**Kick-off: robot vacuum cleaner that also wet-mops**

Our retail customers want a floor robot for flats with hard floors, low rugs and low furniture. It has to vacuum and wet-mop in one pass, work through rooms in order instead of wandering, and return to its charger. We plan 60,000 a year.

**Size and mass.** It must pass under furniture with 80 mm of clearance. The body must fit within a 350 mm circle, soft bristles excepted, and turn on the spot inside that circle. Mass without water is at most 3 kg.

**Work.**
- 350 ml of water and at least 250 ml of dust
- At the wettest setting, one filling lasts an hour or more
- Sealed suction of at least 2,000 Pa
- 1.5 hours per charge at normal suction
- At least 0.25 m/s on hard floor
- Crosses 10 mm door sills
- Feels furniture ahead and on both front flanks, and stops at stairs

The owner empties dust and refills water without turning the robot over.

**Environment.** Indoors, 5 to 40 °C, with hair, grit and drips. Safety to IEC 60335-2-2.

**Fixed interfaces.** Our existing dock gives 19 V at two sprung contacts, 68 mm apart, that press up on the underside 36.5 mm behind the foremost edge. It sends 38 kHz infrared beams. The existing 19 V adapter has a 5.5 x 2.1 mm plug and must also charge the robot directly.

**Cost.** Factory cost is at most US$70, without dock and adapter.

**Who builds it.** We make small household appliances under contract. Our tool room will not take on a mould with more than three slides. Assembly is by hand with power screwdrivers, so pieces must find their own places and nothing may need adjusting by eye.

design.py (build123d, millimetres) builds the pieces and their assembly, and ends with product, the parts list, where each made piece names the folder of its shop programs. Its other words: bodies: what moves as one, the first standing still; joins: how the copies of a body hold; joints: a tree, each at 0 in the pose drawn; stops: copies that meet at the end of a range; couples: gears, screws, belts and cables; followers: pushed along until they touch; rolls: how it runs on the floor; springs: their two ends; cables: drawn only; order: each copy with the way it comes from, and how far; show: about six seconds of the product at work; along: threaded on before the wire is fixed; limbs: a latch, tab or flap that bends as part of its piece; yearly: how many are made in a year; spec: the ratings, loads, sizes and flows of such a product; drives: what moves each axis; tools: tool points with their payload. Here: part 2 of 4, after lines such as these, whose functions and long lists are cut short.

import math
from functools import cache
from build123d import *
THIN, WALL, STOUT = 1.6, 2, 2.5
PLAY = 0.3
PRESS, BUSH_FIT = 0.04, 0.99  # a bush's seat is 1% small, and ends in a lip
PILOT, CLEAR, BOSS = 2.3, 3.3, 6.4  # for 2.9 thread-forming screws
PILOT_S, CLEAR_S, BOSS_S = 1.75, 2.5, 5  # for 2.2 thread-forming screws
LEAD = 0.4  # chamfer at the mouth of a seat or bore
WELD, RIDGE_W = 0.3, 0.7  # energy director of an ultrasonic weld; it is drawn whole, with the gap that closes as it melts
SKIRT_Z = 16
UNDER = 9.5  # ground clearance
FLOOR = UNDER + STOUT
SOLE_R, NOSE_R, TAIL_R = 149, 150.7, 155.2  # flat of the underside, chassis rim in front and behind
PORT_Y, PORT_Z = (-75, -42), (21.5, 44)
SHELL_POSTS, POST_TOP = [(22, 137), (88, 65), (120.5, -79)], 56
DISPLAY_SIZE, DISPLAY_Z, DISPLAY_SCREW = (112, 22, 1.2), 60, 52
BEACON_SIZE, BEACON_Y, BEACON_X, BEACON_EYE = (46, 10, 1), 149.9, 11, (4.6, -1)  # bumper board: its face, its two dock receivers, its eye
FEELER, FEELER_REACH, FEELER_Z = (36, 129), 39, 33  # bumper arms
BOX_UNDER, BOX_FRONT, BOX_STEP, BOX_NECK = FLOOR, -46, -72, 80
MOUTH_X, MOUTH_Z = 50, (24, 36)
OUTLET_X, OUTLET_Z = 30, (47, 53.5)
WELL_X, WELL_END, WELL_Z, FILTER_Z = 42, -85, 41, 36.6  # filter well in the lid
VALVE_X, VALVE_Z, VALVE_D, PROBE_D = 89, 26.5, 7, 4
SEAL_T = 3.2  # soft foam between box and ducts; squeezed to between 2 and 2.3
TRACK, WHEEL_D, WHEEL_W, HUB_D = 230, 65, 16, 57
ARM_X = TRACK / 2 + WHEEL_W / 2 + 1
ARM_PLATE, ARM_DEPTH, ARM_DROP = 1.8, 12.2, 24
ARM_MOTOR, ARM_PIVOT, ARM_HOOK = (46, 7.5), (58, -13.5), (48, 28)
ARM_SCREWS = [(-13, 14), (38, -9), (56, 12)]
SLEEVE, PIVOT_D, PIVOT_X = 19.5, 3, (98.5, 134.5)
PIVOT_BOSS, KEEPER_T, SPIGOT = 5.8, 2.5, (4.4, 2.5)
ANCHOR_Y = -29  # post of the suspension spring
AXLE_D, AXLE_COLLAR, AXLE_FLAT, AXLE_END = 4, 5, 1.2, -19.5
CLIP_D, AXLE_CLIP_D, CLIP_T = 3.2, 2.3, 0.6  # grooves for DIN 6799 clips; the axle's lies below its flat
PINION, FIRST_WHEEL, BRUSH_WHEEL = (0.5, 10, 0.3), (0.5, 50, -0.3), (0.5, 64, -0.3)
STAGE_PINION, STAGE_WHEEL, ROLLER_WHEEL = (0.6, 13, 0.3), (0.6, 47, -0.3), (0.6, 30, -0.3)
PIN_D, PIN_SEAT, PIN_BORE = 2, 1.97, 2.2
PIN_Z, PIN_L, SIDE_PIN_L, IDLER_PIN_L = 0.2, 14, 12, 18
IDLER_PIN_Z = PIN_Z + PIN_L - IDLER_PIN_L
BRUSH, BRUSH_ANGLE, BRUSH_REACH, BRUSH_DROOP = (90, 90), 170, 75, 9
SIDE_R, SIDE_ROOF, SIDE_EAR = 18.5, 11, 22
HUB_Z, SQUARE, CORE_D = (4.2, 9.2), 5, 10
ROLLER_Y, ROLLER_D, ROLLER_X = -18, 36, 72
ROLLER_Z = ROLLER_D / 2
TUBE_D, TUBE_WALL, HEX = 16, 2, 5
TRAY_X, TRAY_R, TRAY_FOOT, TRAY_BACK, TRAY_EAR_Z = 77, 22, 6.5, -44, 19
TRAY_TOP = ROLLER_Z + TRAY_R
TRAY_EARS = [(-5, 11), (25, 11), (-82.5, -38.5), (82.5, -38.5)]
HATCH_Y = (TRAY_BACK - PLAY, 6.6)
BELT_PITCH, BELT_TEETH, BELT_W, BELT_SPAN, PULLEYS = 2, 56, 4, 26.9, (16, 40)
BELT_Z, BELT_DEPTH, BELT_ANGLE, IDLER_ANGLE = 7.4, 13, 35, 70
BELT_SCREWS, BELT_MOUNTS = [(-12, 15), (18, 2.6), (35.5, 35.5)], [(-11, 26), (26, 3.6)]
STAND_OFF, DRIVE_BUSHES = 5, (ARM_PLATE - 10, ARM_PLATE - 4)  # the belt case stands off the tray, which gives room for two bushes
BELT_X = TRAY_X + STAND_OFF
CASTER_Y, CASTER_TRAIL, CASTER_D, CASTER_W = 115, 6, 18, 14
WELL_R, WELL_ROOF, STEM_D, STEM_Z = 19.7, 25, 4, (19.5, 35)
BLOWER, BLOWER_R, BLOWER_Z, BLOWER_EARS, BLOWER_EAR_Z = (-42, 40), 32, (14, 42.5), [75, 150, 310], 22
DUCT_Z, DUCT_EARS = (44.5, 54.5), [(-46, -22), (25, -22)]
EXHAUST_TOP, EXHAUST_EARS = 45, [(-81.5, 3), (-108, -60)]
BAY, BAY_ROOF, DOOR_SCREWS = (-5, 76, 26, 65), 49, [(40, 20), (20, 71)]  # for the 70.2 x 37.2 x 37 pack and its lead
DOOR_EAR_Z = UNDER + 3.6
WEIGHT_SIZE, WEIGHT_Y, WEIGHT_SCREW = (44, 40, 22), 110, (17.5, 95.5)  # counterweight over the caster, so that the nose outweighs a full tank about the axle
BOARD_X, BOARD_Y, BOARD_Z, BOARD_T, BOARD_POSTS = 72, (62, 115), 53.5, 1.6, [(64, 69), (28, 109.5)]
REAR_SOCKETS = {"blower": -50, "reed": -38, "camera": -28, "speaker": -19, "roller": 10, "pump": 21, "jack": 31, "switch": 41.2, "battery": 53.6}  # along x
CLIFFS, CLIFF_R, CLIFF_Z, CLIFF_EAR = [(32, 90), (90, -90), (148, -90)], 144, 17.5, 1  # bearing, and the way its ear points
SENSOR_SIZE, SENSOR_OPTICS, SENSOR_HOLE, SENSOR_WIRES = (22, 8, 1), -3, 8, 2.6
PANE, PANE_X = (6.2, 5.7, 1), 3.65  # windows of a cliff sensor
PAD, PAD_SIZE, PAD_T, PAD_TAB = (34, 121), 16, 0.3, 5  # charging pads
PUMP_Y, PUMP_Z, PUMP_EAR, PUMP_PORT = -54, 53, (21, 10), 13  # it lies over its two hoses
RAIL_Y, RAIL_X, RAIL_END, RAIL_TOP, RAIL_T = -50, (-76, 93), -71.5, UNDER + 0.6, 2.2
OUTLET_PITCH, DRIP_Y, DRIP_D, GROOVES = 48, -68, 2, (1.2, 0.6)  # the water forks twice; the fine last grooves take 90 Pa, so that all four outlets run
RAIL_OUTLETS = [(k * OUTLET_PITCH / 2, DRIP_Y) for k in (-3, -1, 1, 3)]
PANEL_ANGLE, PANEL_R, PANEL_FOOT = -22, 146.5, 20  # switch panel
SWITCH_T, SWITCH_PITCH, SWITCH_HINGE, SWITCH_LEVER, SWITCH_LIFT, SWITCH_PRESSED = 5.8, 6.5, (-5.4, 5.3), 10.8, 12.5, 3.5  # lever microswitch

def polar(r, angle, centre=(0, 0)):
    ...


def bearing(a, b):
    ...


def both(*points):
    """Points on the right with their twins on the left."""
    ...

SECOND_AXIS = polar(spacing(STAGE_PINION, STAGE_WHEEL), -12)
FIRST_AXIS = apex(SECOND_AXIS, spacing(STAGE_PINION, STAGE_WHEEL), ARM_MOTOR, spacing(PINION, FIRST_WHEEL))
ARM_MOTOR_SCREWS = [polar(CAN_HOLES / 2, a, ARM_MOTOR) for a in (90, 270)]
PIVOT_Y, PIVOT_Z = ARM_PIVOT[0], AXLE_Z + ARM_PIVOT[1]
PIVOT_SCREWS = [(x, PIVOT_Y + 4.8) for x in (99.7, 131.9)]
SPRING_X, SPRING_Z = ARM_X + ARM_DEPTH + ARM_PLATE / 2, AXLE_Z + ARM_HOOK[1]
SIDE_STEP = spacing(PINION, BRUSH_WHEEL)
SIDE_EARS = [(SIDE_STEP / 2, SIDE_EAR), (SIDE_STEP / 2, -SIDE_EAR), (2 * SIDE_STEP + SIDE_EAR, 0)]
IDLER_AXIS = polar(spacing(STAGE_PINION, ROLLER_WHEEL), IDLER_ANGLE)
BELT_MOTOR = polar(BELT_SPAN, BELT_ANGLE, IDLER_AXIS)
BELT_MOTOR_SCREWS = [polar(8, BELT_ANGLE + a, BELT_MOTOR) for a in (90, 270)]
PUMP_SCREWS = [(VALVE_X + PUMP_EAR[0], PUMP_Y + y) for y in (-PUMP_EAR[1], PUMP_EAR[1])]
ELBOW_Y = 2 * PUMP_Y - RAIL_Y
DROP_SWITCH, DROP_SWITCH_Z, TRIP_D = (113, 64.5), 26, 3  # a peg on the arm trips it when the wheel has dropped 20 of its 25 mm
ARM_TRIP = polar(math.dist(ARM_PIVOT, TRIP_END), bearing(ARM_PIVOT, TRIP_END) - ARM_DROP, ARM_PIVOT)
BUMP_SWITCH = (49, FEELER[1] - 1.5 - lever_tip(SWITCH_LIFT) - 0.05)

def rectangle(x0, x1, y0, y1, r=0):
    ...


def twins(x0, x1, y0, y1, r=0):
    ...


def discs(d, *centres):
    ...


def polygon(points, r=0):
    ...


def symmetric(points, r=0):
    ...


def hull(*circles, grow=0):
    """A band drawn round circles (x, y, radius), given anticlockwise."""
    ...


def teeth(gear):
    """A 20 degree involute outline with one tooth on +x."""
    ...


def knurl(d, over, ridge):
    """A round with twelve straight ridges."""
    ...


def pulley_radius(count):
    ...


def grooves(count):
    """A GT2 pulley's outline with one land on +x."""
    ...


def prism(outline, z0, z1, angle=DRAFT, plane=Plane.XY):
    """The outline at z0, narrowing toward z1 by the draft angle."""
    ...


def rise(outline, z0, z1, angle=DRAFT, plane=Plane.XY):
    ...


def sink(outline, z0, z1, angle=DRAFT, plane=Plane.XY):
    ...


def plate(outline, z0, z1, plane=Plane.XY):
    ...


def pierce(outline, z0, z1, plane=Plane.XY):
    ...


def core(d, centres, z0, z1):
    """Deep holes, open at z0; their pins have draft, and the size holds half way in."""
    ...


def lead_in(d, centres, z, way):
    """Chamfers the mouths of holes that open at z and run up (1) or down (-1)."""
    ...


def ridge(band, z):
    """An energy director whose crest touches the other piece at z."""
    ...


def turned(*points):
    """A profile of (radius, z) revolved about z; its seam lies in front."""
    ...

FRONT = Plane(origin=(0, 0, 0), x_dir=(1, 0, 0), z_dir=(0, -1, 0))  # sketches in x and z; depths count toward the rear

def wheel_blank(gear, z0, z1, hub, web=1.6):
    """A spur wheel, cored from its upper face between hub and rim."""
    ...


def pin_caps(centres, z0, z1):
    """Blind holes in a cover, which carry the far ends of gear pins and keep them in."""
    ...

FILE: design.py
def make_output_gear():
    with BuildPart() as gear:
        wheel_blank(STAGE_WHEEL, 2.4, 7.4, 9.5, 2)
        pierce(discs(AXLE_COLLAR - 0.08), 0, ARM_DEPTH)
        lead_in(AXLE_COLLAR - 0.08, [(0, 0)], 2.4, 1)
    return gear.part


def make_brush_gear():
    with BuildPart() as gear:
        wheel_blank(BRUSH_WHEEL, 6, 8.4, 6.4, 1.4)
        plate(discs(5), 8.4, SIDE_ROOF - 1.7)
        plate(teeth(PINION), WALL + 0.2, 6)
        pierce(discs(PIN_BORE), 0, SIDE_ROOF)
        lead_in(PIN_BORE, [(0, 0)], SIDE_ROOF - 1.7, -1)
    return gear.part


def square(size):
    return rectangle(-size / 2, size / 2, -size / 2, size / 2, 0.8)


def make_brush_output():
    """The last gear of a side brush, with its journals and the square for the hub."""
    with BuildPart() as gear:
        wheel_blank(BRUSH_WHEEL, 2.5, 5.5, 8)
        plate(discs(9), WALL + 0.2, 2.5)
        plate(discs(7), HUB_Z[1] - FLOOR, WALL + 0.2)
        plate(square(SQUARE), HUB_Z[0] + 1.5 - FLOOR, HUB_Z[1] - FLOOR)
        plate(discs(3), 5.5, SIDE_ROOF + 1)
        core(PILOT_S - 0.05, [(0, 0)], HUB_Z[0] + 1.5 - FLOOR, 4)
    return gear.part


# Drive wheels


def arm_outline(inset=0):
    return hull((*ARM_SCREWS[0], 4.5), (0, 0, 17), (*SECOND_AXIS, 17), (*ARM_MOTOR, 14), (*FIRST_AXIS, 15.4), grow=-inset)


def arm_lug():
    """The pivot's plate, and the finger that meets the chassis when the wheel has dropped."""
    finger = (ARM_PIVOT[0] - 13, ARM_PIVOT[1], 1.7)
    return hull(finger, (*ARM_PIVOT, 4.6), (*ARM_MOTOR, 12)), hull(finger, (*ARM_PIVOT, 3)) + discs(8, ARM_PIVOT)


def make_right_arm_case():
    lug, sleeve = arm_lug()
    with BuildPart() as case:
        rise(arm_outline(), 0, ARM_DEPTH)
        rise(lug, 0, 3)
        nose = hull((*ARM_SCREWS[2], BOSS / 2), (*polar(15, bearing(ARM_MOTOR, ARM_SCREWS[2]), ARM_MOTOR), BOSS / 2))
        sink(arm_outline(1.5) - discs(BOSS, *ARM_SCREWS[:2]) - nose, ARM_DEPTH, ARM_PLATE)
        rise(sleeve, 0, -SLEEVE)
        rise(hull((ARM_PIVOT[0], ARM_PIVOT[1] + 6.5, 3.5), (*ARM_TRIP, 2)), 0, 2.8)
        rise(discs(TRIP_D, ARM_TRIP), 0, -7)
        plate(discs(11.5) - discs(5), ARM_PLATE - 5, 0)
        plate(discs(4.6, FIRST_AXIS, SECOND_AXIS), PIN_Z - 0.8, 0)
        pierce(discs(PIN_SEAT, FIRST_AXIS, SECOND_AXIS), PIN_Z, ARM_PLATE)
        core(8 * BUSH_FIT, [(0, 0)], ARM_PLATE, ARM_PLATE - 4)
        pierce(discs(PIVOT_D - PRESS, ARM_PIVOT), -SLEEVE, 3)
        core(PIVOT_D + 0.2, [ARM_PIVOT], -SLEEVE, -3)
        pierce(discs(6.5, ARM_MOTOR) + discs(3.2, *ARM_MOTOR_SCREWS), 0, ARM_PLATE)
        core(PILOT_S, ARM_SCREWS, ARM_DEPTH, ARM_PLATE)
        pierce(discs(SPIGOT[0] + 0.1, *ARM_SCREWS[::2]), ARM_DEPTH - SPIGOT[1] - 0.2, ARM_DEPTH)
        lead_in(PIN_SEAT, [FIRST_AXIS, SECOND_AXIS], ARM_PLATE, -1)
        lead_in(8 * BUSH_FIT, [(0, 0)], ARM_PLATE, -1)
        lead_in(PIVOT_D + 0.35, [ARM_PIVOT], -SLEEVE, 1)
    return case.part


def make_left_arm_case():
    with BuildPart() as case:
        add(mirror(make_right_arm_case(), Plane.YZ, mode=Mode.PRIVATE))
    return case.part


def make_right_arm_cover():
    top = ARM_DEPTH + ARM_PLATE
    with BuildPart() as cover:
        plate(arm_outline(0.1) + hull((*ARM_MOTOR, 9), (*ARM_HOOK, 3.2)), ARM_DEPTH, top)
        plate(discs(11.5) - discs(5), top, ARM_DEPTH + 5.1)
        pierce(discs(8 * BUSH_FIT), ARM_DEPTH, ARM_DEPTH + 4)
        pin_caps([FIRST_AXIS, SECOND_AXIS], ARM_DEPTH, top)
        lead_in(8 * BUSH_FIT, [(0, 0)], ARM_DEPTH, 1)
        # Two hollow spigots find the case before the gear pins enter their caps
        plate(discs(SPIGOT[0], *ARM_SCREWS[::2]), ARM_DEPTH - SPIGOT[1] + 0.6, ARM_DEPTH)
        rise(discs(SPIGOT[0], *ARM_SCREWS[::2]), ARM_DEPTH - SPIGOT[1] + 0.6, ARM_DEPTH - SPIGOT[1], 30)
        pierce(discs(CLEAR_S, *ARM_SCREWS) + discs(2.4, ARM_HOOK), 0, top)
    return cover.part


def make_left_arm_cover():
    with BuildPart() as cover:
        add(mirror(make_right_arm_cover(), Plane.YZ, mode=Mode.PRIVATE))
    return cover.part


AXLE_TOP, AXLE_SHOULDER = ARM_DEPTH + 4, -3.4
COLLAR_Z = (ARM_PLATE + 0.1, ARM_DEPTH - 0.1)
WHEEL_Z = (-1 - WHEEL_W, -1)
CLIP_Z = WHEEL_Z[0] - 0.1 - CLIP_T


def make_axle():
    r, collar, shoulder = AXLE_D / 2 - 0.02, AXLE_COLLAR / 2, 3.5
    with BuildPart() as axle:
        add(turned((0, AXLE_END), (r - 0.3, AXLE_END), (r, AXLE_END + 0.3), (r, CLIP_Z - 0.05), (AXLE_CLIP_D / 2, CLIP_Z - 0.05), (AXLE_CLIP_D / 2, CLIP_Z + CLIP_T), (r, CLIP_Z + CLIP_T),
                   (r, COLLAR_Z[0]), (shoulder, COLLAR_Z[0]), (shoulder, 2.4), (collar, 2.4), (collar, COLLAR_Z[1]), (r, COLLAR_Z[1]), (r, AXLE_TOP - 0.3), (r - 0.3, AXLE_TOP), (0, AXLE_TOP)))
        plate(knurl(AXLE_COLLAR + 0.01, AXLE_COLLAR + 0.12, 0.3), 3, 7.2)  # grips the output gear
        pierce(rectangle(AXLE_FLAT, 5, -5, 5), AXLE_END, AXLE_SHOULDER)
    return axle.part


def make_wheel_hub():
    z0, z1 = WHEEL_Z
    with BuildPart() as hub:
        plate(discs(HUB_D), z0, z0 + ARM_PLATE)
        rise(discs(HUB_D), z0 + ARM_PLATE, z1)
        sink(discs(HUB_D - 3.6), z1, z0 + ARM_PLATE)
        rise(discs(8.6), z0 + ARM_PLATE, AXLE_SHOULDER - 0.1)
        with PolarLocations(0, 6):
            rise(rectangle(3, HUB_D / 2 - 1, -0.7, 0.7), z0 + ARM_PLATE, AXLE_SHOULDER - 2)
        pierce(discs(AXLE_D) - rectangle(AXLE_FLAT + 0.02, 5, -5, 5), z0, z0 + 3)
        sink(discs(AXLE_D + 0.24) - rectangle(AXLE_FLAT + 0.14, 5, -5, 5), AXLE_SHOULDER, z0 + 3)
        lead_in(AXLE_D + 0.24, [(0, 0)], AXLE_SHOULDER - 0.1, -1)
    return hub.part


def make_tyre():
    """Tread blocks right across the tyre, moulded over the hub; the edge of a sill sinks into the grooves between them."""
    z0, z1 = WHEEL_Z
    middle, blocks = (z0 + z1) / 2, 24
    with BuildSketch() as tread:
        Circle(WHEEL_D / 2)
        with PolarLocations(WHEEL_D / 2, blocks, 180 / blocks):
            Rectangle(4.4, 3.6, mode=Mode.SUBTRACT)
    with BuildPart() as tyre:
        for end in (z0, z1):
            rise(tread.sketch, middle, end)
        pierce(discs(HUB_D), z0, z0 + ARM_PLATE)
        sink(discs(HUB_D), z0 + ARM_PLATE, z1)
    return tyre.part


def make_pivot_keeper():
    """It lies right across the pivot pin; its lip stops on the flat front of the boss and keeps it from turning. Its origin is on the screw."""
    half, face = PIVOT_BOSS / 2 - PLAY, PIVOT_BOSS / 2 + 0.05
    with BuildPart() as keeper:
        plate(rectangle(-half, half, PIVOT_Y - PIVOT_SCREWS[0][1] - 2.5, face + 1.5, 0.8) - discs(CLEAR), 0, KEEPER_T)
        plate(rectangle(0.8 - half, half - 0.8, face, face + 1.5), -2.2, 0)
    return keeper.part


# Side brushes


def side_outline(inset=0):
    return hull((0, 0, SIDE_R), (2 * SIDE_STEP, 0, SIDE_R), grow=-inset)


SIDE_MOTOR_SCREWS = [(2 * SIDE_STEP, y) for y in (-8.5, 8.5)]


def make_side_case():
    top = SIDE_ROOF + THIN
    with BuildPart() as case:
        plate(side_outline() + [hull((x, y, 3.4), (min(x, 2 * SIDE_STEP), 0, 8)) for x, y in SIDE_EARS], SIDE_ROOF, top)
        rise(side_outline(), SIDE_ROOF, WALL)
        sink(side_outline(1.4), WALL, SIDE_ROOF)
        plate(discs(6), SIDE_ROOF - 1.5, SIDE_ROOF)
        plate(discs(5, (SIDE_STEP, 0)), SIDE_ROOF - 1.5, SIDE_ROOF)
        plate(discs(4.4, (SIDE_STEP, 0)), top, top + 0.6)
        pierce(discs(PIN_SEAT, (SIDE_STEP, 0)), WALL, PIN_Z + SIDE_PIN_L)
        pierce(discs(3.2) + discs(6.5, (2 * SIDE_STEP, 0)) + discs(2.7, *SIDE_MOTOR_SCREWS) + discs(CLEAR_S, *SIDE_EARS), WALL, top)
        lead_in(PIN_SEAT, [(SIDE_STEP, 0)], SIDE_ROOF - 1.5, 1)
        lead_in(3.2, [(0, 0)], SIDE_ROOF - 1.5, 1)
    return case.part


def make_side_base():
    with BuildPart() as base:
        plate(side_outline(0.1), 0, WALL)
        plate(discs(11), -WALL - 0.4, 0)
        plate((side_outline(1.55) - side_outline(2.7)) & rectangle(2 * SIDE_STEP, 70, -20, 20), WALL, WALL + 1.5)  # spigot for the case
        pierce(discs(7.2) + discs(PIN_D + 0.05, (SIDE_STEP, 0)), -3, WALL)
        lead_in(PIN_D + 0.05, [(SIDE_STEP, 0)], WALL, -1)
        lead_in(7.2, [(0, 0)], WALL, -1)
    return base.part


TUFT_ROOT, TUFT_GRIP, TUFT_Z = 9, 28, 7.6


def tuft_place(angle):
    return Rot(0, 0, angle) * Pos(TUFT_ROOT, 0, TUFT_Z) * Rot(0, BRUSH_DROOP, 0)


TUFT_BEND = TUFT_GRIP - TUFT_ROOT + 1  # where it leaves the hub
TUFT_L = (BRUSH_REACH - TUFT_ROOT) / math.cos(math.radians(BRUSH_DROOP))
TUFT_LIFT = TUFT_L * math.tan(math.radians(BRUSH_DROOP)) - TUFT_Z + 0.6  # how far the floor lifts its tip


def make_bristle_tuft():
    line = [(0, 0), (TUFT_BEND, 0), (TUFT_L, TUFT_LIFT)]
    with BuildPart() as tuft:
        plate(symmetric([(1.2, 0), (1.2, TUFT_BEND), (5, TUFT_L)]).rotate(Axis.Z, -90), -1, TUFT_LIFT + 1)
        add(prism(polygon([(x, z - 0.7) for x, z in line] + [(x, z + 0.7) for x, z in line[::-1]]), -6, 6, 0, FRONT), mode=Mode.INTERSECT)
    return tuft.part


def core_blank():
    """The outside of a brush's core: a boss with three wings, round which the soft hub is moulded."""
    z0, z1 = HUB_Z
    with BuildPart() as blank:
        rise(discs(CORE_D), TUFT_Z, z1)
        rise(discs(CORE_D), TUFT_Z, z0)
        with PolarLocations(0, 3, 60):
            plate(rectangle(3, 9.5, -1.5, 1.5, 0.5), TUFT_Z - 1.3, TUFT_Z + 0.5)
    return blank.part


def make_brush_core():
    """It takes the square of the drive and the head of the screw."""
    z0, z1 = HUB_Z
    with BuildPart() as hard:
        add(core_blank())
        sink(square(SQUARE + 0.14), z1, z0 + 1.5)
        sink(square(SQUARE + 0.14 + 2 * LEAD), z1, z1 - LEAD - 0.05, 45)
        pierce(discs(CLEAR_S), z0, z1)
    return hard.part


def make_brush_hub():
    z0, z1 = HUB_Z
    with BuildPart() as hub:
        rise(discs(23), TUFT_Z, z1)
        rise(discs(23), TUFT_Z, z0 + 1)
        for angle in (0, 120, 240):
            with Locations(tuft_place(angle)):
                plate(symmetric([(3.2, 0), (2.3, TUFT_GRIP - TUFT_ROOT)]).rotate(Axis.Z, -90), -1.5, 1.5)
                add(make_bristle_tuft(), mode=Mode.SUBTRACT)
        add(core_blank(), mode=Mode.SUBTRACT)
    return hub.part


# Roller


def trough(inset, z0):
    """The roller's housing, or with an inset the room in it."""
    x, r, top = TRAY_X - inset, TRAY_R - inset, TRAY_TOP - inset
    plan = rectangle(-x, x, ROLLER_Y - r - 0.5, ROLLER_Y + r) + rectangle(inset - MOUTH_X - WALL, MOUTH_X + WALL - inset, TRAY_BACK + inset * 0.9, ROLLER_Y)
    side = rectangle(-60, ROLLER_Y, 0, top) + rectangle(-60, 20, 0, ROLLER_Z) + discs(2 * r - 0.02, (ROLLER_Y, ROLLER_Z))
    walls = prism(plan, z0, top + 1) if inset else prism(plan, TRAY_EAR_Z, top + 1) + prism(plan, TRAY_EAR_Z, z0)
    return walls & prism(side, -90, 90, 0, Plane.YZ)


def arch(r):
    """A notch round the roller's axis, open below, in y and z."""
    return hull((ROLLER_Y, -r, r + 0.4), (ROLLER_Y, ROLLER_Z, r))


def mount_lugs():
    """The lugs for the screws of the belt case, in y and z: one on the roof and one on the front wall."""
    (u0, v0), (u1, v1) = [(ROLLER_Y + u, ROLLER_Z + v) for u, v in BELT_MOUNTS]
    return polygon([(u0 - 2.8, TRAY_TOP - 1), (u0 + 2.8, TRAY_TOP - 1), (u0 + 2.6, v0 + 2.6), (u0 - 2.6, v0 + 2.6)]) + polygon([(TRAY_R + ROLLER_Y - 1, v1 - 2.6), (u1 + 2.6, v1 - 2.6), (u1 + 2.5, v1 + 2.6), (TRAY_R + ROLLER_Y - 2, v1 + 2.6)])


def tray_mouth():
    """The window for the dirt; the bar under it backs the seal."""
    return prism(rectangle(-MOUTH_X, MOUTH_X, *MOUTH_Z), -TRAY_BACK + 30, -TRAY_BACK - 3, 0, FRONT)


def tray_notches():
    """The way of the guard's ramp, the seat of the bearing cap and the way of the drive."""
    return [prism(rectangle(-MOUTH_X, MOUTH_X, TRAY_BACK - 3, TRAY_BACK + 4), TRAY_FOOT - 0.1, TRAY_EAR_Z), prism(arch(13), -TRAY_X - 1, WALL + 1 - TRAY_X, 0, Plane.YZ), prism(arch(6.7), TRAY_X - WALL - 1, TRAY_X + 1, 0, Plane.YZ)]


def make_roller_tray():
    with BuildPart() as tray:
        add(trough(0, TRAY_FOOT))
        rise(rectangle(-MOUTH_X - 7, MOUTH_X + 7, TRAY_BACK, TRAY_BACK + 1.8), TRAY_EAR_Z, DUCT_Z[0] - 0.2)
        for x, y in TRAY_EARS:
            root = (x, ROLLER_Y + TRAY_R - 4) if y > 0 else (math.copysign(TRAY_X - 5, x), y + 3)
            plate(hull((x, y, 3.3), (*root, 4.5)), TRAY_EAR_Z, TRAY_EAR_Z + WALL)
        plate(mount_lugs(), TRAY_X - 9, TRAY_X, Plane.YZ)
        rise(discs(BOSS_S, *DUCT_EARS), TRAY_TOP - 0.5, DUCT_Z[0])
        add(trough(WALL, TRAY_FOOT - 0.1), mode=Mode.SUBTRACT)
        add([*tray_notches(), tray_mouth()], mode=Mode.SUBTRACT)
        pierce(discs(CLEAR, *TRAY_EARS), TRAY_EAR_Z, TRAY_EAR_Z + WALL)
        pierce(discs(PILOT_S, *DUCT_EARS), TRAY_TOP - 1, DUCT_Z[0])
        pierce(discs(PILOT_S, *[(ROLLER_Y + u, ROLLER_Z + v) for u, v in BELT_MOUNTS]), TRAY_X - 7, TRAY_X, Plane.YZ)
    return tray.part


def belt_outline(inset=0):
    return hull((0, 0, 11.3), (*BELT_SCREWS[1], 2.9), (*BELT_MOTOR, 13), (*BELT_SCREWS[2], 2.9), (*BELT_MOTOR, 13), (*IDLER_AXIS, 16), (*BELT_SCREWS[0], 2.9), grow=-inset)


def make_belt_case():
    inner, outer = DRIVE_BUSHES
    with BuildPart() as case:
        rise(belt_outline(), 0, BELT_DEPTH)
        plate(Sketch() + [hull((*p, 3), (*IDLER_AXIS, 9)) for p in BELT_MOUNTS], 0, ARM_PLATE)
        sink(belt_outline(1.4) - discs(BOSS_S, *BELT_SCREWS), BELT_DEPTH, ARM_PLATE)
        rise(discs(13), 0, inner)
        rise(discs(5.6, *BELT_MOUNTS), 0, -STAND_OFF)
        plate(discs(5, IDLER_AXIS), ARM_PLATE, ARM_PLATE + 0.2)
        rise(discs(5, IDLER_AXIS), 0, IDLER_PIN_Z - 1)
        pierce(discs(5.5), inner, ARM_PLATE)
        for mouth, lip, way in ((ARM_PLATE, outer, -1), (inner, inner + 4, 1)):
            core(8 * BUSH_FIT, [(0, 0)], mouth, lip)
            lead_in(8 * BUSH_FIT, [(0, 0)], mouth, way)
        pierce(discs(10.1, BELT_MOTOR) + discs(2.7, *BELT_MOTOR_SCREWS) + discs(CLEAR_S, *BELT_MOUNTS), -STAND_OFF, ARM_PLATE + 0.2)
        pierce(discs(PIN_D * BUSH_FIT, IDLER_AXIS), IDLER_PIN_Z, ARM_PLATE + 0.2)
        lead_in(PIN_D * BUSH_FIT, [IDLER_AXIS], ARM_PLATE + 0.2, -1)
        core(PILOT_S, BELT_SCREWS, BELT_DEPTH, ARM_PLATE)
    return case.part


def make_belt_cover():
    with BuildPart() as cover:
        plate(belt_outline(0.1), BELT_DEPTH, BELT_DEPTH + THIN)
        pin_caps([IDLER_AXIS], BELT_DEPTH, BELT_DEPTH + THIN)
        pierce(discs(CLEAR_S, *BELT_SCREWS), BELT_DEPTH, BELT_DEPTH + THIN)
    return cover.part


def make_motor_pulley():
    with BuildPart() as pulley:
        plate(discs(6.5), 2.6, BELT_Z - 1.2)
        plate(discs(12), BELT_Z - 1.2, BELT_Z - 0.2)
        plate(grooves(PULLEYS[0]), BELT_Z - 0.2, BELT_Z + BELT_W + 0.6)
        pierce(discs(2.3 - PRESS), 0, BELT_DEPTH)
        lead_in(2.3 - PRESS, [(0, 0)], 2.6, 1)
    return pulley.part


def make_idler_pulley():
    top = BELT_Z + BELT_W + 0.2
    with BuildPart() as pulley:
        plate(teeth(STAGE_PINION), ARM_PLATE + 0.4, BELT_Z - 0.9)
        plate(grooves(PULLEYS[1]), BELT_Z - 0.9, top)
        plate(discs(2 * pulley_radius(PULLEYS[1]) + 1.6), top, top + 1)
        pierce(discs(20) - discs(6), BELT_Z + 0.9, BELT_DEPTH)
        plate(discs(6), top + 1, BELT_DEPTH - 0.2)
        pierce(discs(PIN_BORE), 0, BELT_DEPTH)
        lead_in(PIN_BORE, [(0, 0)], ARM_PLATE + 0.4, 1)
    return pulley.part


def hexagon(across):
    return polygon([polar(across / math.sqrt(3), a) for a in range(0, 360, 60)])


ROLLER_GEAR_Z, STUB_D = (ARM_PLATE + 0.2, BELT_Z - 1.3), 3.4
FLANGE_D, FLANGE_Z, HEX_END = 7.5, (DRIVE_BUSHES[0] - 1.4, DRIVE_BUSHES[0] - 0.2), ROLLER_X - BELT_X - 4.5


def make_roller_gear():
    with BuildPart() as gear:
        wheel_blank(ROLLER_WHEEL, *ROLLER_GEAR_Z, 7.6, 2)
        pierce(discs(STUB_D - 0.08), ARM_PLATE, BELT_DEPTH)
        lead_in(STUB_D - 0.08, [(0, 0)], ROLLER_GEAR_Z[0], 1)
    return gear.part


def make_roller_shaft():
    """It runs in two bushes, between its flange and the gear, which is pressed on its knurled end up to the shoulder."""
    r, stub, (shoulder, top), (z0, z1) = AXLE_D / 2 - 0.02, STUB_D / 2, ROLLER_GEAR_Z, FLANGE_Z
    with BuildPart() as shaft:
        plate(hexagon(HEX), HEX_END, z0)
        add(turned((0, HEX_END), (HEX / 2 - 0.3, HEX_END), (HEX, HEX_END + HEX / 2 + 0.3), (HEX, z0), (0, z0)), mode=Mode.INTERSECT)
        add(turned((0, z0), (FLANGE_D / 2, z0), (FLANGE_D / 2, z1), (r, z1), (r, shoulder), (stub, shoulder), (stub, top - 0.3), (stub - 0.3, top), (0, top)))
    return shaft.part


def belt_point(s, h):
    """The point s along the belt from where it leaves the small pulley, and h outside its pitch line."""
    r1, r2 = map(pulley_radius, PULLEYS)
    a = math.asin((r1 - r2) / BELT_SPAN)
    run, wrap = BELT_SPAN * math.cos(a), r2 * (math.pi - 2 * a)
    if s < run:
        return (r1 + h) * math.sin(a) + s * math.cos(a), (r1 + h) * math.cos(a) - s * math.sin(a)
    if s < run + wrap:
        return polar(r2 + h, 90 - math.degrees(a + (s - run) / r2), (BELT_SPAN, 0))
    if s < 2 * run + wrap:
        s -= run + wrap
        return BELT_SPAN + (r2 + h) * math.sin(a) - s * math.cos(a), -(r2 + h) * math.cos(a) - s * math.sin(a)
    return polar(r1 + h, math.degrees(a - (s - 2 * run - wrap) / r1) - 90)


def make_belt():
    tooth = [(-0.6, -0.26), (-0.3, -0.9), (0.3, -0.9), (0.6, -0.26)]
    r1, r2 = map(pulley_radius, PULLEYS)
    with BuildPart() as belt:
        plate(hull((0, 0, r1), (BELT_SPAN, 0, r2), grow=0.4) - polygon([belt_point((k + 0.5) * BELT_PITCH + u, h) for k in range(BELT_TEETH) for u, h in tooth]), 0, BELT_W)
    return belt.part


TUBE_X, BLADE_X, BLADE_TWIST = ROLLER_X - WALL, ROLLER_X - 2.5, -26  # the ends lead, and sweep dirt to the middle
BRISTLE_R = ROLLER_D / 2 + 0.8  # they press on the floor
BRISTLE_ROOT, BRISTLE_NECK, RIB_R = 9.2, 11, 12  # each row's dovetail root lies in a rib of the rubber sleeve


def make_roller_tube():
    with BuildPart() as tube:
        plate(discs(TUBE_D) - discs(TUBE_D - 2 * TUBE_WALL), -TUBE_X, TUBE_X)
    return tube.part


def make_roller_end():
    """One end takes the drive's hexagon, the other the pin of the free bearing."""
    with BuildPart() as end:
        plate(discs(21), -WALL, 0)
        rise(discs(TUBE_D - 2 * TUBE_WALL - 0.05), 0, 6)  # cemented into the tube
        rise(discs(7), 6, 13.4)
        sink(hexagon(HEX + 0.12), -WALL, 4)
        sink(hexagon(HEX + 0.12 + 2 * LEAD), -WALL, LEAD + 0.05 - WALL, 45)
        pierce(discs(3 - PRESS), 4, 12)
        lead_in(3 - PRESS, [(0, 0)], 4, 1)
    return end.part


def chevron(section, length=BLADE_X):
    """A section that winds from the roller's middle out to both ends."""
    half = Solid.extrude_linear_with_rotation(section.face().rotate(Axis.Z, -BLADE_TWIST / 2), (0, 0, 0), (0, 0, length), BLADE_TWIST * length / BLADE_X)
    return half + half.mirror(Plane.XY)


def bristle_section():
    return symmetric([(1.15, BRISTLE_ROOT), (0.75, BRISTLE_NECK), (0.75, BRISTLE_R)])


def make_roller_blades():
    r, rib = ROLLER_D / 2 - 0.1, symmetric([(3.6, TUBE_D / 2), (2.3, RIB_R)])
    with BuildSketch() as section:
        add([discs(TUBE_D + 3.2), rectangle(-r, r, -0.7, 0.7)])
        with PolarLocations(0, 2):
            add(rib)
            add(bristle_section(), mode=Mode.SUBTRACT)
    with BuildPart() as blades:
        add(chevron(section.sketch))
        pierce(discs(TUBE_D + 0.1), -ROLLER_X, ROLLER_X)
    return blades.part


def make_bristle_row():
    with BuildPart() as row:
        add(chevron(bristle_section()))
    return row.part


def make_roller_cap():
    """Fills the notch in the tray's left wall; z points out."""
    with BuildPart() as cap:
        plate((arch(12.85) & rectangle(-60, 20, TRAY_FOOT, 60)).translate((-ROLLER_Y, -ROLLER_Z)), 0, WALL)
        plate(discs(10), -2.5, 0)
        rise(discs(10), WALL, 4.8)
        pierce(discs(6 * BUSH_FIT), -2.5, 1.5)
        lead_in(6 * BUSH_FIT, [(0, 0)], -2.5, 1)
        pierce(discs(4), 1.5, 3.4)
    return cap.part


GUARD_Z, GUARD_MOUTH, GUARD_HOOKS, GUARD_STOPS = TRAY_FOOT - 1.8, 15.6, (45, 66), (16, 66)
GUARD_NOSE = [(HATCH_Y[1] + 5.4, GUARD_Z), (HATCH_Y[1] + 9.6, UNDER - 0.9)]  # underside of the lip that shields the spring arms, in y and z
TONGUE_REACH, ARM_RECESS = 2, 0.8
RAMP = [(ROLLER_Y - GUARD_MOUTH - 1, GUARD_Z), (TRAY_BACK + 2.1, MOUTH_Z[0] - 3.7)]  # its underside, in y and z


def guard_hollow():
    """The room under the ramp that leads dirt up to the mouth of the box."""
    x = MOUTH_X - WALL
    side = polygon([(RAMP[0][0], 0), *RAMP, (-70, RAMP[1][1]), (-70, 0)])
    return prism(side, -60, 60, 0, Plane.YZ) & prism(rectangle(-x, x, -80, 0), 0, MOUTH_Z[0])


def spring_arms(grow=0):
    front = HATCH_Y[1] - 0.1
    return twins(GUARD_HOOKS[0] - 14, GUARD_HOOKS[0] + 4 + grow, front - 1.4 - grow, front + grow)


def make_roller_guard():
    back, front = HATCH_Y[0] + 0.1, HATCH_Y[1] - 0.1
    foot, x, lip, bar = ROLLER_Y - GUARD_MOUTH, MOUTH_X - 0.5, MOUTH_Z[0] - 0.5, TRAY_EAR_Z - PLAY
    (heel, _), (toe, toe_z) = GUARD_NOSE
    plan = rectangle(-TRAY_X - 2, TRAY_X, back, toe + 2, 1.5)
    with BuildPart() as guard:
        plate(plan & rectangle(-99, 99, -99, heel), GUARD_Z, TRAY_FOOT)
        nose = polygon([*GUARD_NOSE, (toe - 0.05, UNDER - 0.2), (toe - 1.8, UNDER - 0.2), (heel - 0.4, TRAY_FOOT), (heel - 0.4, GUARD_Z)])
        add(prism(nose, -99, 99, 0, Plane.YZ) & prism(plan, GUARD_Z, UNDER))
        pierce(rectangle(-ROLLER_X + 1, ROLLER_X - 1, foot, ROLLER_Y + GUARD_MOUTH, 1), GUARD_Z, TRAY_FOOT)
        # The ramp ends in front of the tray's bar
        ramp = polygon([(foot, TRAY_FOOT), (TRAY_BACK + 2.6, lip), (TRAY_BACK + 2.2, lip), (TRAY_BACK + 2.1, bar), (TRAY_BACK, bar), (back, TRAY_FOOT)])
        add(prism(ramp, -60, 60, 0, Plane.YZ) & prism(rectangle(-x, x, -80, 0), TRAY_FOOT, MOUTH_Z[0]))
        add(guard_hollow(), mode=Mode.SUBTRACT)
        # The two hooks stand on spring arms, sunk behind the nose; a finger and thumb press them back through two windows
        at = GUARD_HOOKS[0]
        pierce(spring_arms(1.2) - spring_arms() + twins(at - 7, at + 7, front, heel - 0.6), GUARD_Z, TRAY_FOOT)
        pierce(spring_arms(), GUARD_Z, GUARD_Z + ARM_RECESS)
        rise(spring_arms() + twins(at - 18, at, front - 1.4, front), TRAY_FOOT, UNDER - 0.2)
        # Two rigid tongues reach over the floor of the chassis behind, and four rigid stops keep them there
        hook = [(-1.2, TRAY_FOOT), (0, TRAY_FOOT), (0.06, FLOOR), (0.9, FLOOR), (0.9, FLOOR + 0.3), (-0.1, FLOOR + 2.5), (-1.1, FLOOR + 2.5)]
        reach = TONGUE_REACH + 0.1
        tongue_side = [(-1.5, TRAY_FOOT), (0, TRAY_FOOT), (0.06, FLOOR), (reach, FLOOR), (reach - 0.05, FLOOR + 0.8), (-0.4, FLOOR + 1.7), (-1.4, FLOOR + 0.8)]
        for section, at, edge, way in ((hook, GUARD_HOOKS[0], front, 1), (tongue_side, GUARD_HOOKS[1], back, -1)):
            for side in (1, -1):
                plate(polygon([(edge + way * u, z) for u, z in section]), side * (at - 4), side * (at + 4), Plane.YZ)
        rise(Sketch() + [twins(at - 4, at + 4, front - 2, front) for at in GUARD_STOPS], TRAY_FOOT, FLOOR - 0.5)
        rise(rectangle(-TRAY_X - 2, -TRAY_X - 0.1, ROLLER_Y - 14, ROLLER_Y + 14), TRAY_FOOT, TRAY_FOOT + 4)  # keeps the bearing cap in
    return guard.part


def scraper_outline():
    """A rubber strip under the ramp; it hangs to the floor and leads up what the roller sweeps back."""
    return rectangle(3 - MOUTH_X, MOUTH_X - 3, -4.4, 8, 1)


def make_scraper():
    with BuildPart() as scraper:
        plate(scraper_outline(), 0, 1)
    return scraper.part


# Ducts, seals and water


def inlet_outline(inset=0):
    x, r, (bx, by) = OUTLET_X + 2.5 - inset, 17 - inset, BLOWER
    return polygon([(x, TRAY_BACK - inset), (x, -36 - inset / 2), (bx + r, 14 - inset / 2), (bx + r, by), (bx - r, by), (bx - r, 8), (-x, -36), (-x, TRAY_BACK - inset)]) + discs(2 * r, BLOWER)


def make_inlet_duct():
    z0, z1 = DUCT_Z
    with BuildPart() as duct:
        rise(inlet_outline(), z0, z1 - WELD)
        plate(Sketch() + [hull((x, y, 3.2), (x * 0.6, y, 4.5)) for x, y in DUCT_EARS], z0, z0 + THIN)
        rise(twins(OUTLET_X + 1.5, WELL_X + 4, TRAY_BACK, TRAY_BACK + THIN), z0, z1 - WELD)  # backs the seal
        sink(inlet_outline(1.5), z1 - WELD, z0 + 1.5)
        ridge((inlet_outline(0.4) - inlet_outline(0.4 + RIDGE_W)) & rectangle(-99, 99, TRAY_BACK + 0.2, 99), z1)
        pierce(discs(26, BLOWER) + discs(CLEAR_S, *DUCT_EARS), z0, z0 + THIN)
    return duct.part


def make_inlet_lid():
    top = DUCT_Z[1]
    with BuildPart() as lid:
        plate(inlet_outline(), top, top + 1.5)
        plate((inlet_outline(1.65) - inlet_outline(2.7)) & rectangle(-99, 99, TRAY_BACK + 3, 99), top - 1.2, top)
    return lid.part


BLOWER_MOUTH = BLOWER[0] - BLOWER_R - 3

def exhaust_outline(inset=0):
    i, start = inset, BLOWER_MOUTH - PLAY + inset
    return polygon([(start, 25 - i), (-94 + i / 2, 25 - i), (-101 + i, 18 - i / 2), (-101 + i, -40.5 - i), (-170, -40.5 - i), (-170, -55.5 + i), (-94 - i / 2, -55.5 + i), (-86.5 - i, -48 + i / 2), (-86.5 - i, 8 + i), (start, 8 + i)])


def inside_tail():
    return turned((0, FLOOR), (SOLE_R - 1.2, FLOOR), (TAIL_R - 2.3, SKIRT_Z + 0.6), (TAIL_R - 2.2, SKIRT_Z + 3.3), (TAIL_R, SKIRT_Z + 3.3), (TAIL_R - 0.3, 60), (0, 60))


def make_exhaust_duct():
    (x0, y0), (x1, y1) = EXHAUST_EARS
    with BuildPart() as duct:
        rise(exhaust_outline(), EXHAUST_TOP - THIN, FLOOR)
        plate(exhaust_outline() + hull((x0, y0, 3.2), (x0 - 6, y0, 4.5)) + hull((x1, y1, 3.2), (x1, y1 + 6, 4.5)), EXHAUST_TOP - THIN, EXHAUST_TOP)
        sink(exhaust_outline(WALL), FLOOR, EXHAUST_TOP - THIN)
        plate(rectangle(BLOWER_MOUTH - 2, BLOWER_MOUTH - PLAY - 0.1, 9, 24), BLOWER_Z[1] - 1.5, EXHAUST_TOP - THIN)
        add(inside_tail(), mode=Mode.INTERSECT)
        pierce(discs(CLEAR_S, *EXHAUST_EARS), FLOOR, EXHAUST_TOP)
    return duct.part


def box_seal_outline():
    """In x and z, round the window for the dirt; it sticks to the tray alone."""
    return rectangle(-MOUTH_X - 6, MOUTH_X + 6, MOUTH_Z[0] - 4.5, DUCT_Z[0] - 0.1, 1) - rectangle(1 - MOUTH_X, MOUTH_X - 1, *MOUTH_Z, 1)


def make_box_seal():
    with BuildPart() as seal:
        plate(box_seal_outline(), 0, SEAL_T)
    return seal.part


def outlet_seal_outline():
    """In x and z, round the window for the clean air; it sticks to the inlet duct."""
    return rectangle(-WELL_X - 4, WELL_X + 4, DUCT_Z[0], DUCT_Z[1] + 2.1, 1) - rectangle(-OUTLET_X, OUTLET_X, *OUTLET_Z, 1)


def make_outlet_seal():
    with BuildPart() as seal:
        plate(outlet_seal_outline(), 0, SEAL_T)
    return seal.part


def blower_seal_outline():
    return discs(34) - discs(26)


def make_blower_seal():
    with BuildPart() as seal:
        plate(blower_seal_outline(), 0, 3)
    return seal.part


def rail_outline(grow=0):
    return rectangle(RAIL_X[0] - grow, RAIL_X[1] + grow, RAIL_END - grow, RAIL_Y + 3.5 + grow, 3 + grow)


def waterways(grow=0):
    """The trunk with its first fork, and the four equal grooves that end at the outlets."""
    (wide, fine), middle = [d / 2 + grow for d in GROOVES], (RAIL_Y + DRIP_Y) / 2
    trunk = rectangle(-wide, VALVE_X, RAIL_Y - wide, RAIL_Y + wide) + discs(3.2 + 2 * grow, (VALVE_X, RAIL_Y)) + rectangle(-wide, wide, middle, RAIL_Y)
    trunk += [rectangle(-OUTLET_PITCH - wide, OUTLET_PITCH + wide, middle - wide, middle + wide), twins(OUTLET_PITCH - wide, OUTLET_PITCH + wide, DRIP_Y - wide, middle)]
    return trunk, twins(OUTLET_PITCH / 2, 1.5 * OUTLET_PITCH, DRIP_Y - fine, DRIP_Y + fine) + discs(DRIP_D + 2 * grow, *RAIL_OUTLETS)


RAIL_UNDER = RAIL_TOP - WELD - RAIL_T


def make_water_rail():
    top = RAIL_TOP - WELD
    with BuildPart() as rail:
        plate(rail_outline(), RAIL_UNDER, top)
        plate(discs(DRIP_D + 2, *RAIL_OUTLETS), RAIL_UNDER - 0.8, RAIL_UNDER)
        for outline, depth in zip(waterways(), GROOVES):
            pierce(outline, top - depth, top)
        pierce(discs(DRIP_D, *RAIL_OUTLETS), 0, top)
        ridge(Sketch() + waterways(0.5 + RIDGE_W) - waterways(0.5), RAIL_TOP)
    return rail.part


PROBE_L, SPOUT_L = ELBOW_Y - BOX_STEP + 6, 7.7


def elbow_bores():
    return [prism(discs(1.6), PROBE_L, -0.9, plane=FRONT), prism(discs(1.3), SPOUT_L, 0, plane=Plane.YZ)]


def make_water_elbow():
    """Its probe points to -y into the tank's valve, its barbed spout to +x."""
    wall = ELBOW_Y - BOX_STEP - 1.5
    with BuildPart() as elbow:
        plate(discs(4.4), -2.2, wall, FRONT)
        plate(discs(7.5), wall - 3.5, wall - 2, FRONT)
        plate(discs(PROBE_D), wall, PROBE_L - 1.5, FRONT)
        rise(discs(PROBE_D), PROBE_L - 1.5, PROBE_L, 8, FRONT)
        plate(discs(3.2), 0, SPOUT_L - 3, Plane.YZ)
        rise(discs(NIPPLE_D + 0.1), SPOUT_L - 3, SPOUT_L, 4, Plane.YZ)
        add(elbow_bores(), mode=Mode.SUBTRACT)
    return elbow.part


# Caster


def make_caster_fork():
    top, gap = WELL_ROOF - 0.5, CASTER_W / 2 + PLAY
    with BuildPart() as fork:
        rise(discs(2 * WELL_R - 2), UNDER + 1, top)
        sink(discs(2 * WELL_R - 5.2), UNDER + 1, top - 1.8)
        rise(discs(9), top - 1.8, STEM_Z[0])
        plate(discs(9), top, WELL_ROOF - 0.1)
        # The cheeks are skids that lift the roller on to a sill
        cheek = polygon([(-12, top), (-11, 7), (-CASTER_TRAIL - 2.5, 3.5), (-CASTER_TRAIL + 3, 3.5), (15, UNDER + 1), (15, top)])
        add(prism(twins(gap - 0.1, gap + 2.9, -14, 14.8), top - 1, 3) & prism(cheek, -12, 12, 0, Plane.YZ))
        pierce(discs(STEM_D - 0.08), STEM_Z[0], WELL_ROOF)
        lead_in(STEM_D - 0.08, [(0, 0)], STEM_Z[0], 1)
        pierce(discs(PIN_D - PRESS, (-CASTER_TRAIL, CASTER_D / 2)), -12, 12, Plane.YZ)
    return fork.part


def make_caster_roller():
    r, half = CASTER_D / 2, CASTER_W / 2
    with BuildPart() as roller:
        add(turned((PIN_BORE / 2, -half), (2.8, -half), (3, -1), (r - 2.4, -1), (r - 2.3, 0.4 - half), (r - 0.9, 0.4 - half), (r - 0.1, -2), (r, 0),
                   (r - 0.1, 2), (r - 0.9, half - 0.4), (r - 2.3, half - 0.4), (r - 2.4, 1), (3, 1), (2.8, half), (PIN_BORE / 2, half)))
    return roller.part


STEM_HEAD, STEM_TOP = (7, 1.5), STEM_Z[1] + 2.4


def make_caster_stem():
    r, (z0, z1), head = STEM_D / 2, STEM_Z, STEM_HEAD[0] / 2
    with BuildPart() as stem:
        add(turned((0, z0 - STEM_HEAD[1]), (head - 0.3, z0 - STEM_HEAD[1]), (head, z0 - STEM_HEAD[1] + 0.3), (head, z0), (r, z0), (r, z1 + 0.1), (CLIP_D / 2, z1 + 0.1),
                   (CLIP_D / 2, z1 + 0.15 + CLIP_T), (r, z1 + 0.15 + CLIP_T), (r, STEM_TOP - 0.3), (r - 0.3, STEM_TOP), (0, STEM_TOP)))
    return stem.part


WEIGHT_BORE = 9.5  # over the caster's boss, which locates it


def weight_plan():
    """Its outline and its holes."""
    length, width, _ = WEIGHT_SIZE
    return rectangle(-length / 2, length / 2, -width / 2, width / 2, 2), (discs(WEIGHT_BORE, (0, CASTER_Y)) + discs(CLEAR, *both(WEIGHT_SCREW))).translate((0, -WEIGHT_Y))


def make_counterweight():
    outline, holes = weight_plan()
    with BuildPart() as weight:
        plate(outline, 0, WEIGHT_SIZE[2])
        pierce(holes, 0, WEIGHT_SIZE[2])
    return weight.part


# Small fittings


PANE_Z = UNDER + 0.2


def make_cliff_housing():
    """Two black shafts that look down through the floor, one for the sender and one for the receiver."""
    x, half = SENSOR_OPTICS, SENSOR_SIZE[1] / 2
    with BuildPart() as housing:
        rise(rectangle(x - 8, x + 8, -half, half, 1), CLIFF_Z, PANE_Z)
        plate(rectangle(x, SENSOR_SIZE[0] / 2, -half, half, 1), CLIFF_Z - CLIFF_EAR, CLIFF_Z)
        sink(twins(0.75, 6.55, 1.35 - half, half - 1.35).translate((x, 0)), CLIFF_Z, UNDER)
        pierce(twins(PANE_X - PANE[0] / 2 - 0.05, PANE_X + PANE[0] / 2 + 0.05, -PANE[1] / 2 - 0.05, PANE[1] / 2 + 0.05).translate((x, 0)), UNDER, PANE_Z + PANE[2])
        pierce(discs(CLEAR_S, (SENSOR_HOLE + 0.1, 0)), UNDER, CLIFF_Z)
    return housing.part


def make_cliff_window():
    """One closes each shaft, flush with the housing, so that dust can be wiped off and no light runs across."""
    with BuildPart() as pane:
        Box(*PANE, align=(Align.CENTER, Align.CENTER, Align.MIN))
    return pane.part


def make_battery_door():
    x0, x1, y0, y1 = BAY
    with BuildPart() as door:
        plate(rectangle(x0 + 1, x1 - 1, y0 + 0.6, y1 - 0.6, 1) + door_ears(), UNDER, UNDER + 1.8)
        plate(discs(7, *DOOR_SCREWS), UNDER + 1.8, DOOR_EAR_Z)
        pierce(discs(4.6, *DOOR_SCREWS), UNDER, DOOR_EAR_Z - THIN)
        pierce(discs(CLEAR_S, *DOOR_SCREWS), UNDER, DOOR_EAR_Z)
    return door.part


def door_ears(grow=0):
    return Sketch() + [hull((x, y, 3.5), (x, sum(BAY[2:]) / 2, 3.5), grow=grow) for x, y in DOOR_SCREWS]


PANEL_HALF = (PORT_Z[1] - PORT_Z[0]) / 2
ROCKER_X, JACK_X = 7, -8.5


def make_switch_panel():
    """A recess behind the right opening; x runs forward, y up, z out."""
    foot = PANEL_FOOT - sum(PORT_Z) / 2
    with BuildPart() as panel:
        rise(rectangle(-19.6, 19.6, -PANEL_HALF - 1.5, PANEL_HALF + 1.5, 1), 0, 9)
        plate(rectangle(-19.6, 19.6, -PANEL_HALF - 1.5, PANEL_HALF + 1.5, 1), -THIN, 0)
        sink(rectangle(-18.2, 18.2, -PANEL_HALF, PANEL_HALF), 9, 0)
        add(prism(discs(2 * TAIL_R - 0.4, (0, -PANEL_R)), -20, 20, 0, FRONT), mode=Mode.INTERSECT)
        rise(twins(13.5, 19.5, foot, foot + THIN), -THIN, -8.5)
        pierce(twins(15.3, 17.7, -10, -5.5) + discs(2.4, *both((16.5, -5.5))), -foot + 1, -foot - 3, FRONT)
        pierce(rectangle(ROCKER_X - 4.25, ROCKER_X + 4.25, -6.75, 6.75), -THIN, 0)  # cut-out 13.5 x 8.5 of the rocker switch
        pierce(discs(8.1, (JACK_X, 0)), -THIN, 0)  # M8 of the 5.5 x 2.1 jack
    return panel.part


PAD_FOLD = 2.6


def pad_strip(folded):
    """A charging pad: two tabs rise through the floor, and are then folded in over it."""
    half, t, r = PAD_SIZE / 2, PAD_T, PAD_T
    with BuildPart() as pad:
        plate(rectangle(-half + 1.2, half - 1.2, -half, half, 1), -t, 0)
        with BuildSketch() as side:
            top = STOUT + t if folded else STOUT + PAD_FOLD
            RectangleRounded(PAD_SIZE, 20, r + t, align=(Align.CENTER, Align.MIN))
            with Locations((0, t)):
                RectangleRounded(PAD_SIZE - 2 * t, 20, r, align=(Align.CENTER, Align.MIN), mode=Mode.SUBTRACT)
            Rectangle(PAD_SIZE, top + t, align=(Align.CENTER, Align.MIN), mode=Mode.INTERSECT)
        plate(side.sketch.translate((0, -t)), -PAD_TAB / 2, PAD_TAB / 2, FRONT)
        if folded:
            plate(twins(half - PAD_FOLD, half, -PAD_TAB / 2, PAD_TAB / 2), STOUT, STOUT + t)
    return pad.part


def make_charging_pad():
    return pad_strip(True)


BOARD_OUTLINE = [(BOARD_X, BOARD_Y[0]), (BOARD_X, BOARD_Y[1] - 13), (BOARD_X - 13, BOARD_Y[1])]


def make_main_board():
    pegs = [(REAR_SOCKETS[name], BOARD_Y[0] + 4.6) for name in ("switch", "battery")]  # of the Micro-Fit headers
    with BuildPart() as board:
        plate(symmetric(BOARD_OUTLINE) - discs(CLEAR, *both(*BOARD_POSTS)) - discs(3, *pegs), 0, BOARD_T)
    return board.part


def make_display_board():
    length, width, thick = DISPLAY_SIZE
    with BuildPart() as board:
        plate(rectangle(-length / 2, length / 2, -width / 2, width / 2) - discs(CLEAR_S, *both((DISPLAY_SCREW, 0))), 0, thick)
    return board.part


def make_sensor_board():
    length, width, thick = SENSOR_SIZE
    with BuildPart() as board:
        plate(rectangle(-length / 2, length / 2, -width / 2, width / 2) - discs(CLEAR_S, (SENSOR_HOLE, 0)), 0, thick)
    return board.part


def make_bumper_board():
    with BuildPart() as board:
        Box(*BEACON_SIZE, align=(Align.CENTER, Align.CENTER, Align.MIN))
    return board.part


# Chassis


def wheel_openings():
    return twins(103.5, ARM_X + 3, -36.5, 36) + twins(ARM_X - 0.6, 140.8, -23.5, 47) + twins(ARM_X - 0.6, ARM_X + 3.4, 40, 52.5) + twins(ARM_X, 141.8, -9, 8)


def hatch():
    """The opening for the roller tray, its bearing cap and its belt case."""
    return rectangle(-TRAY_X - 0.4, TRAY_X + 0.4, *HATCH_Y) + rectangle(-85.6, BELT_X + 17, ROLLER_Y - 14.5, ROLLER_Y + 16)


def towers():
    """Hollow posts as centres, outside diameter, top, bore, and the height of the bore."""
    return [(both(*SHELL_POSTS), 11, POST_TOP + 1, 7.6, POST_TOP - WALL), (both(*BOARD_POSTS), 8, BOARD_Z, 4.8, BOARD_Z - 10), (both((SPRING_X, ANCHOR_Y)), 9, SPRING_Z - 3.3, 5.8, SPRING_Z - 5.3),
            (both(FEELER), 8, FEELER_Z, 4.8, FEELER_Z - 4), (EXHAUST_EARS, 7, EXHAUST_TOP - THIN, 4, EXHAUST_TOP - 9.5), (PUMP_SCREWS, 7.4, PUMP_Z - 0.8, 4.4, PUMP_Z - 8.7)]


def bay_outline(grow=0):
    x0, x1, y0, y1 = BAY
    return rectangle(x0 - grow, x1 + grow, y0 - grow, y1 + grow, 1 + grow)


def switch_pegs():
    return [(both(*[(x + d * SWITCH_PITCH / 2, y) for d in (-1, 1)]), z) for (x, y), z in ((DROP_SWITCH, DROP_SWITCH_Z), (BUMP_SWITCH, FEELER_Z))]
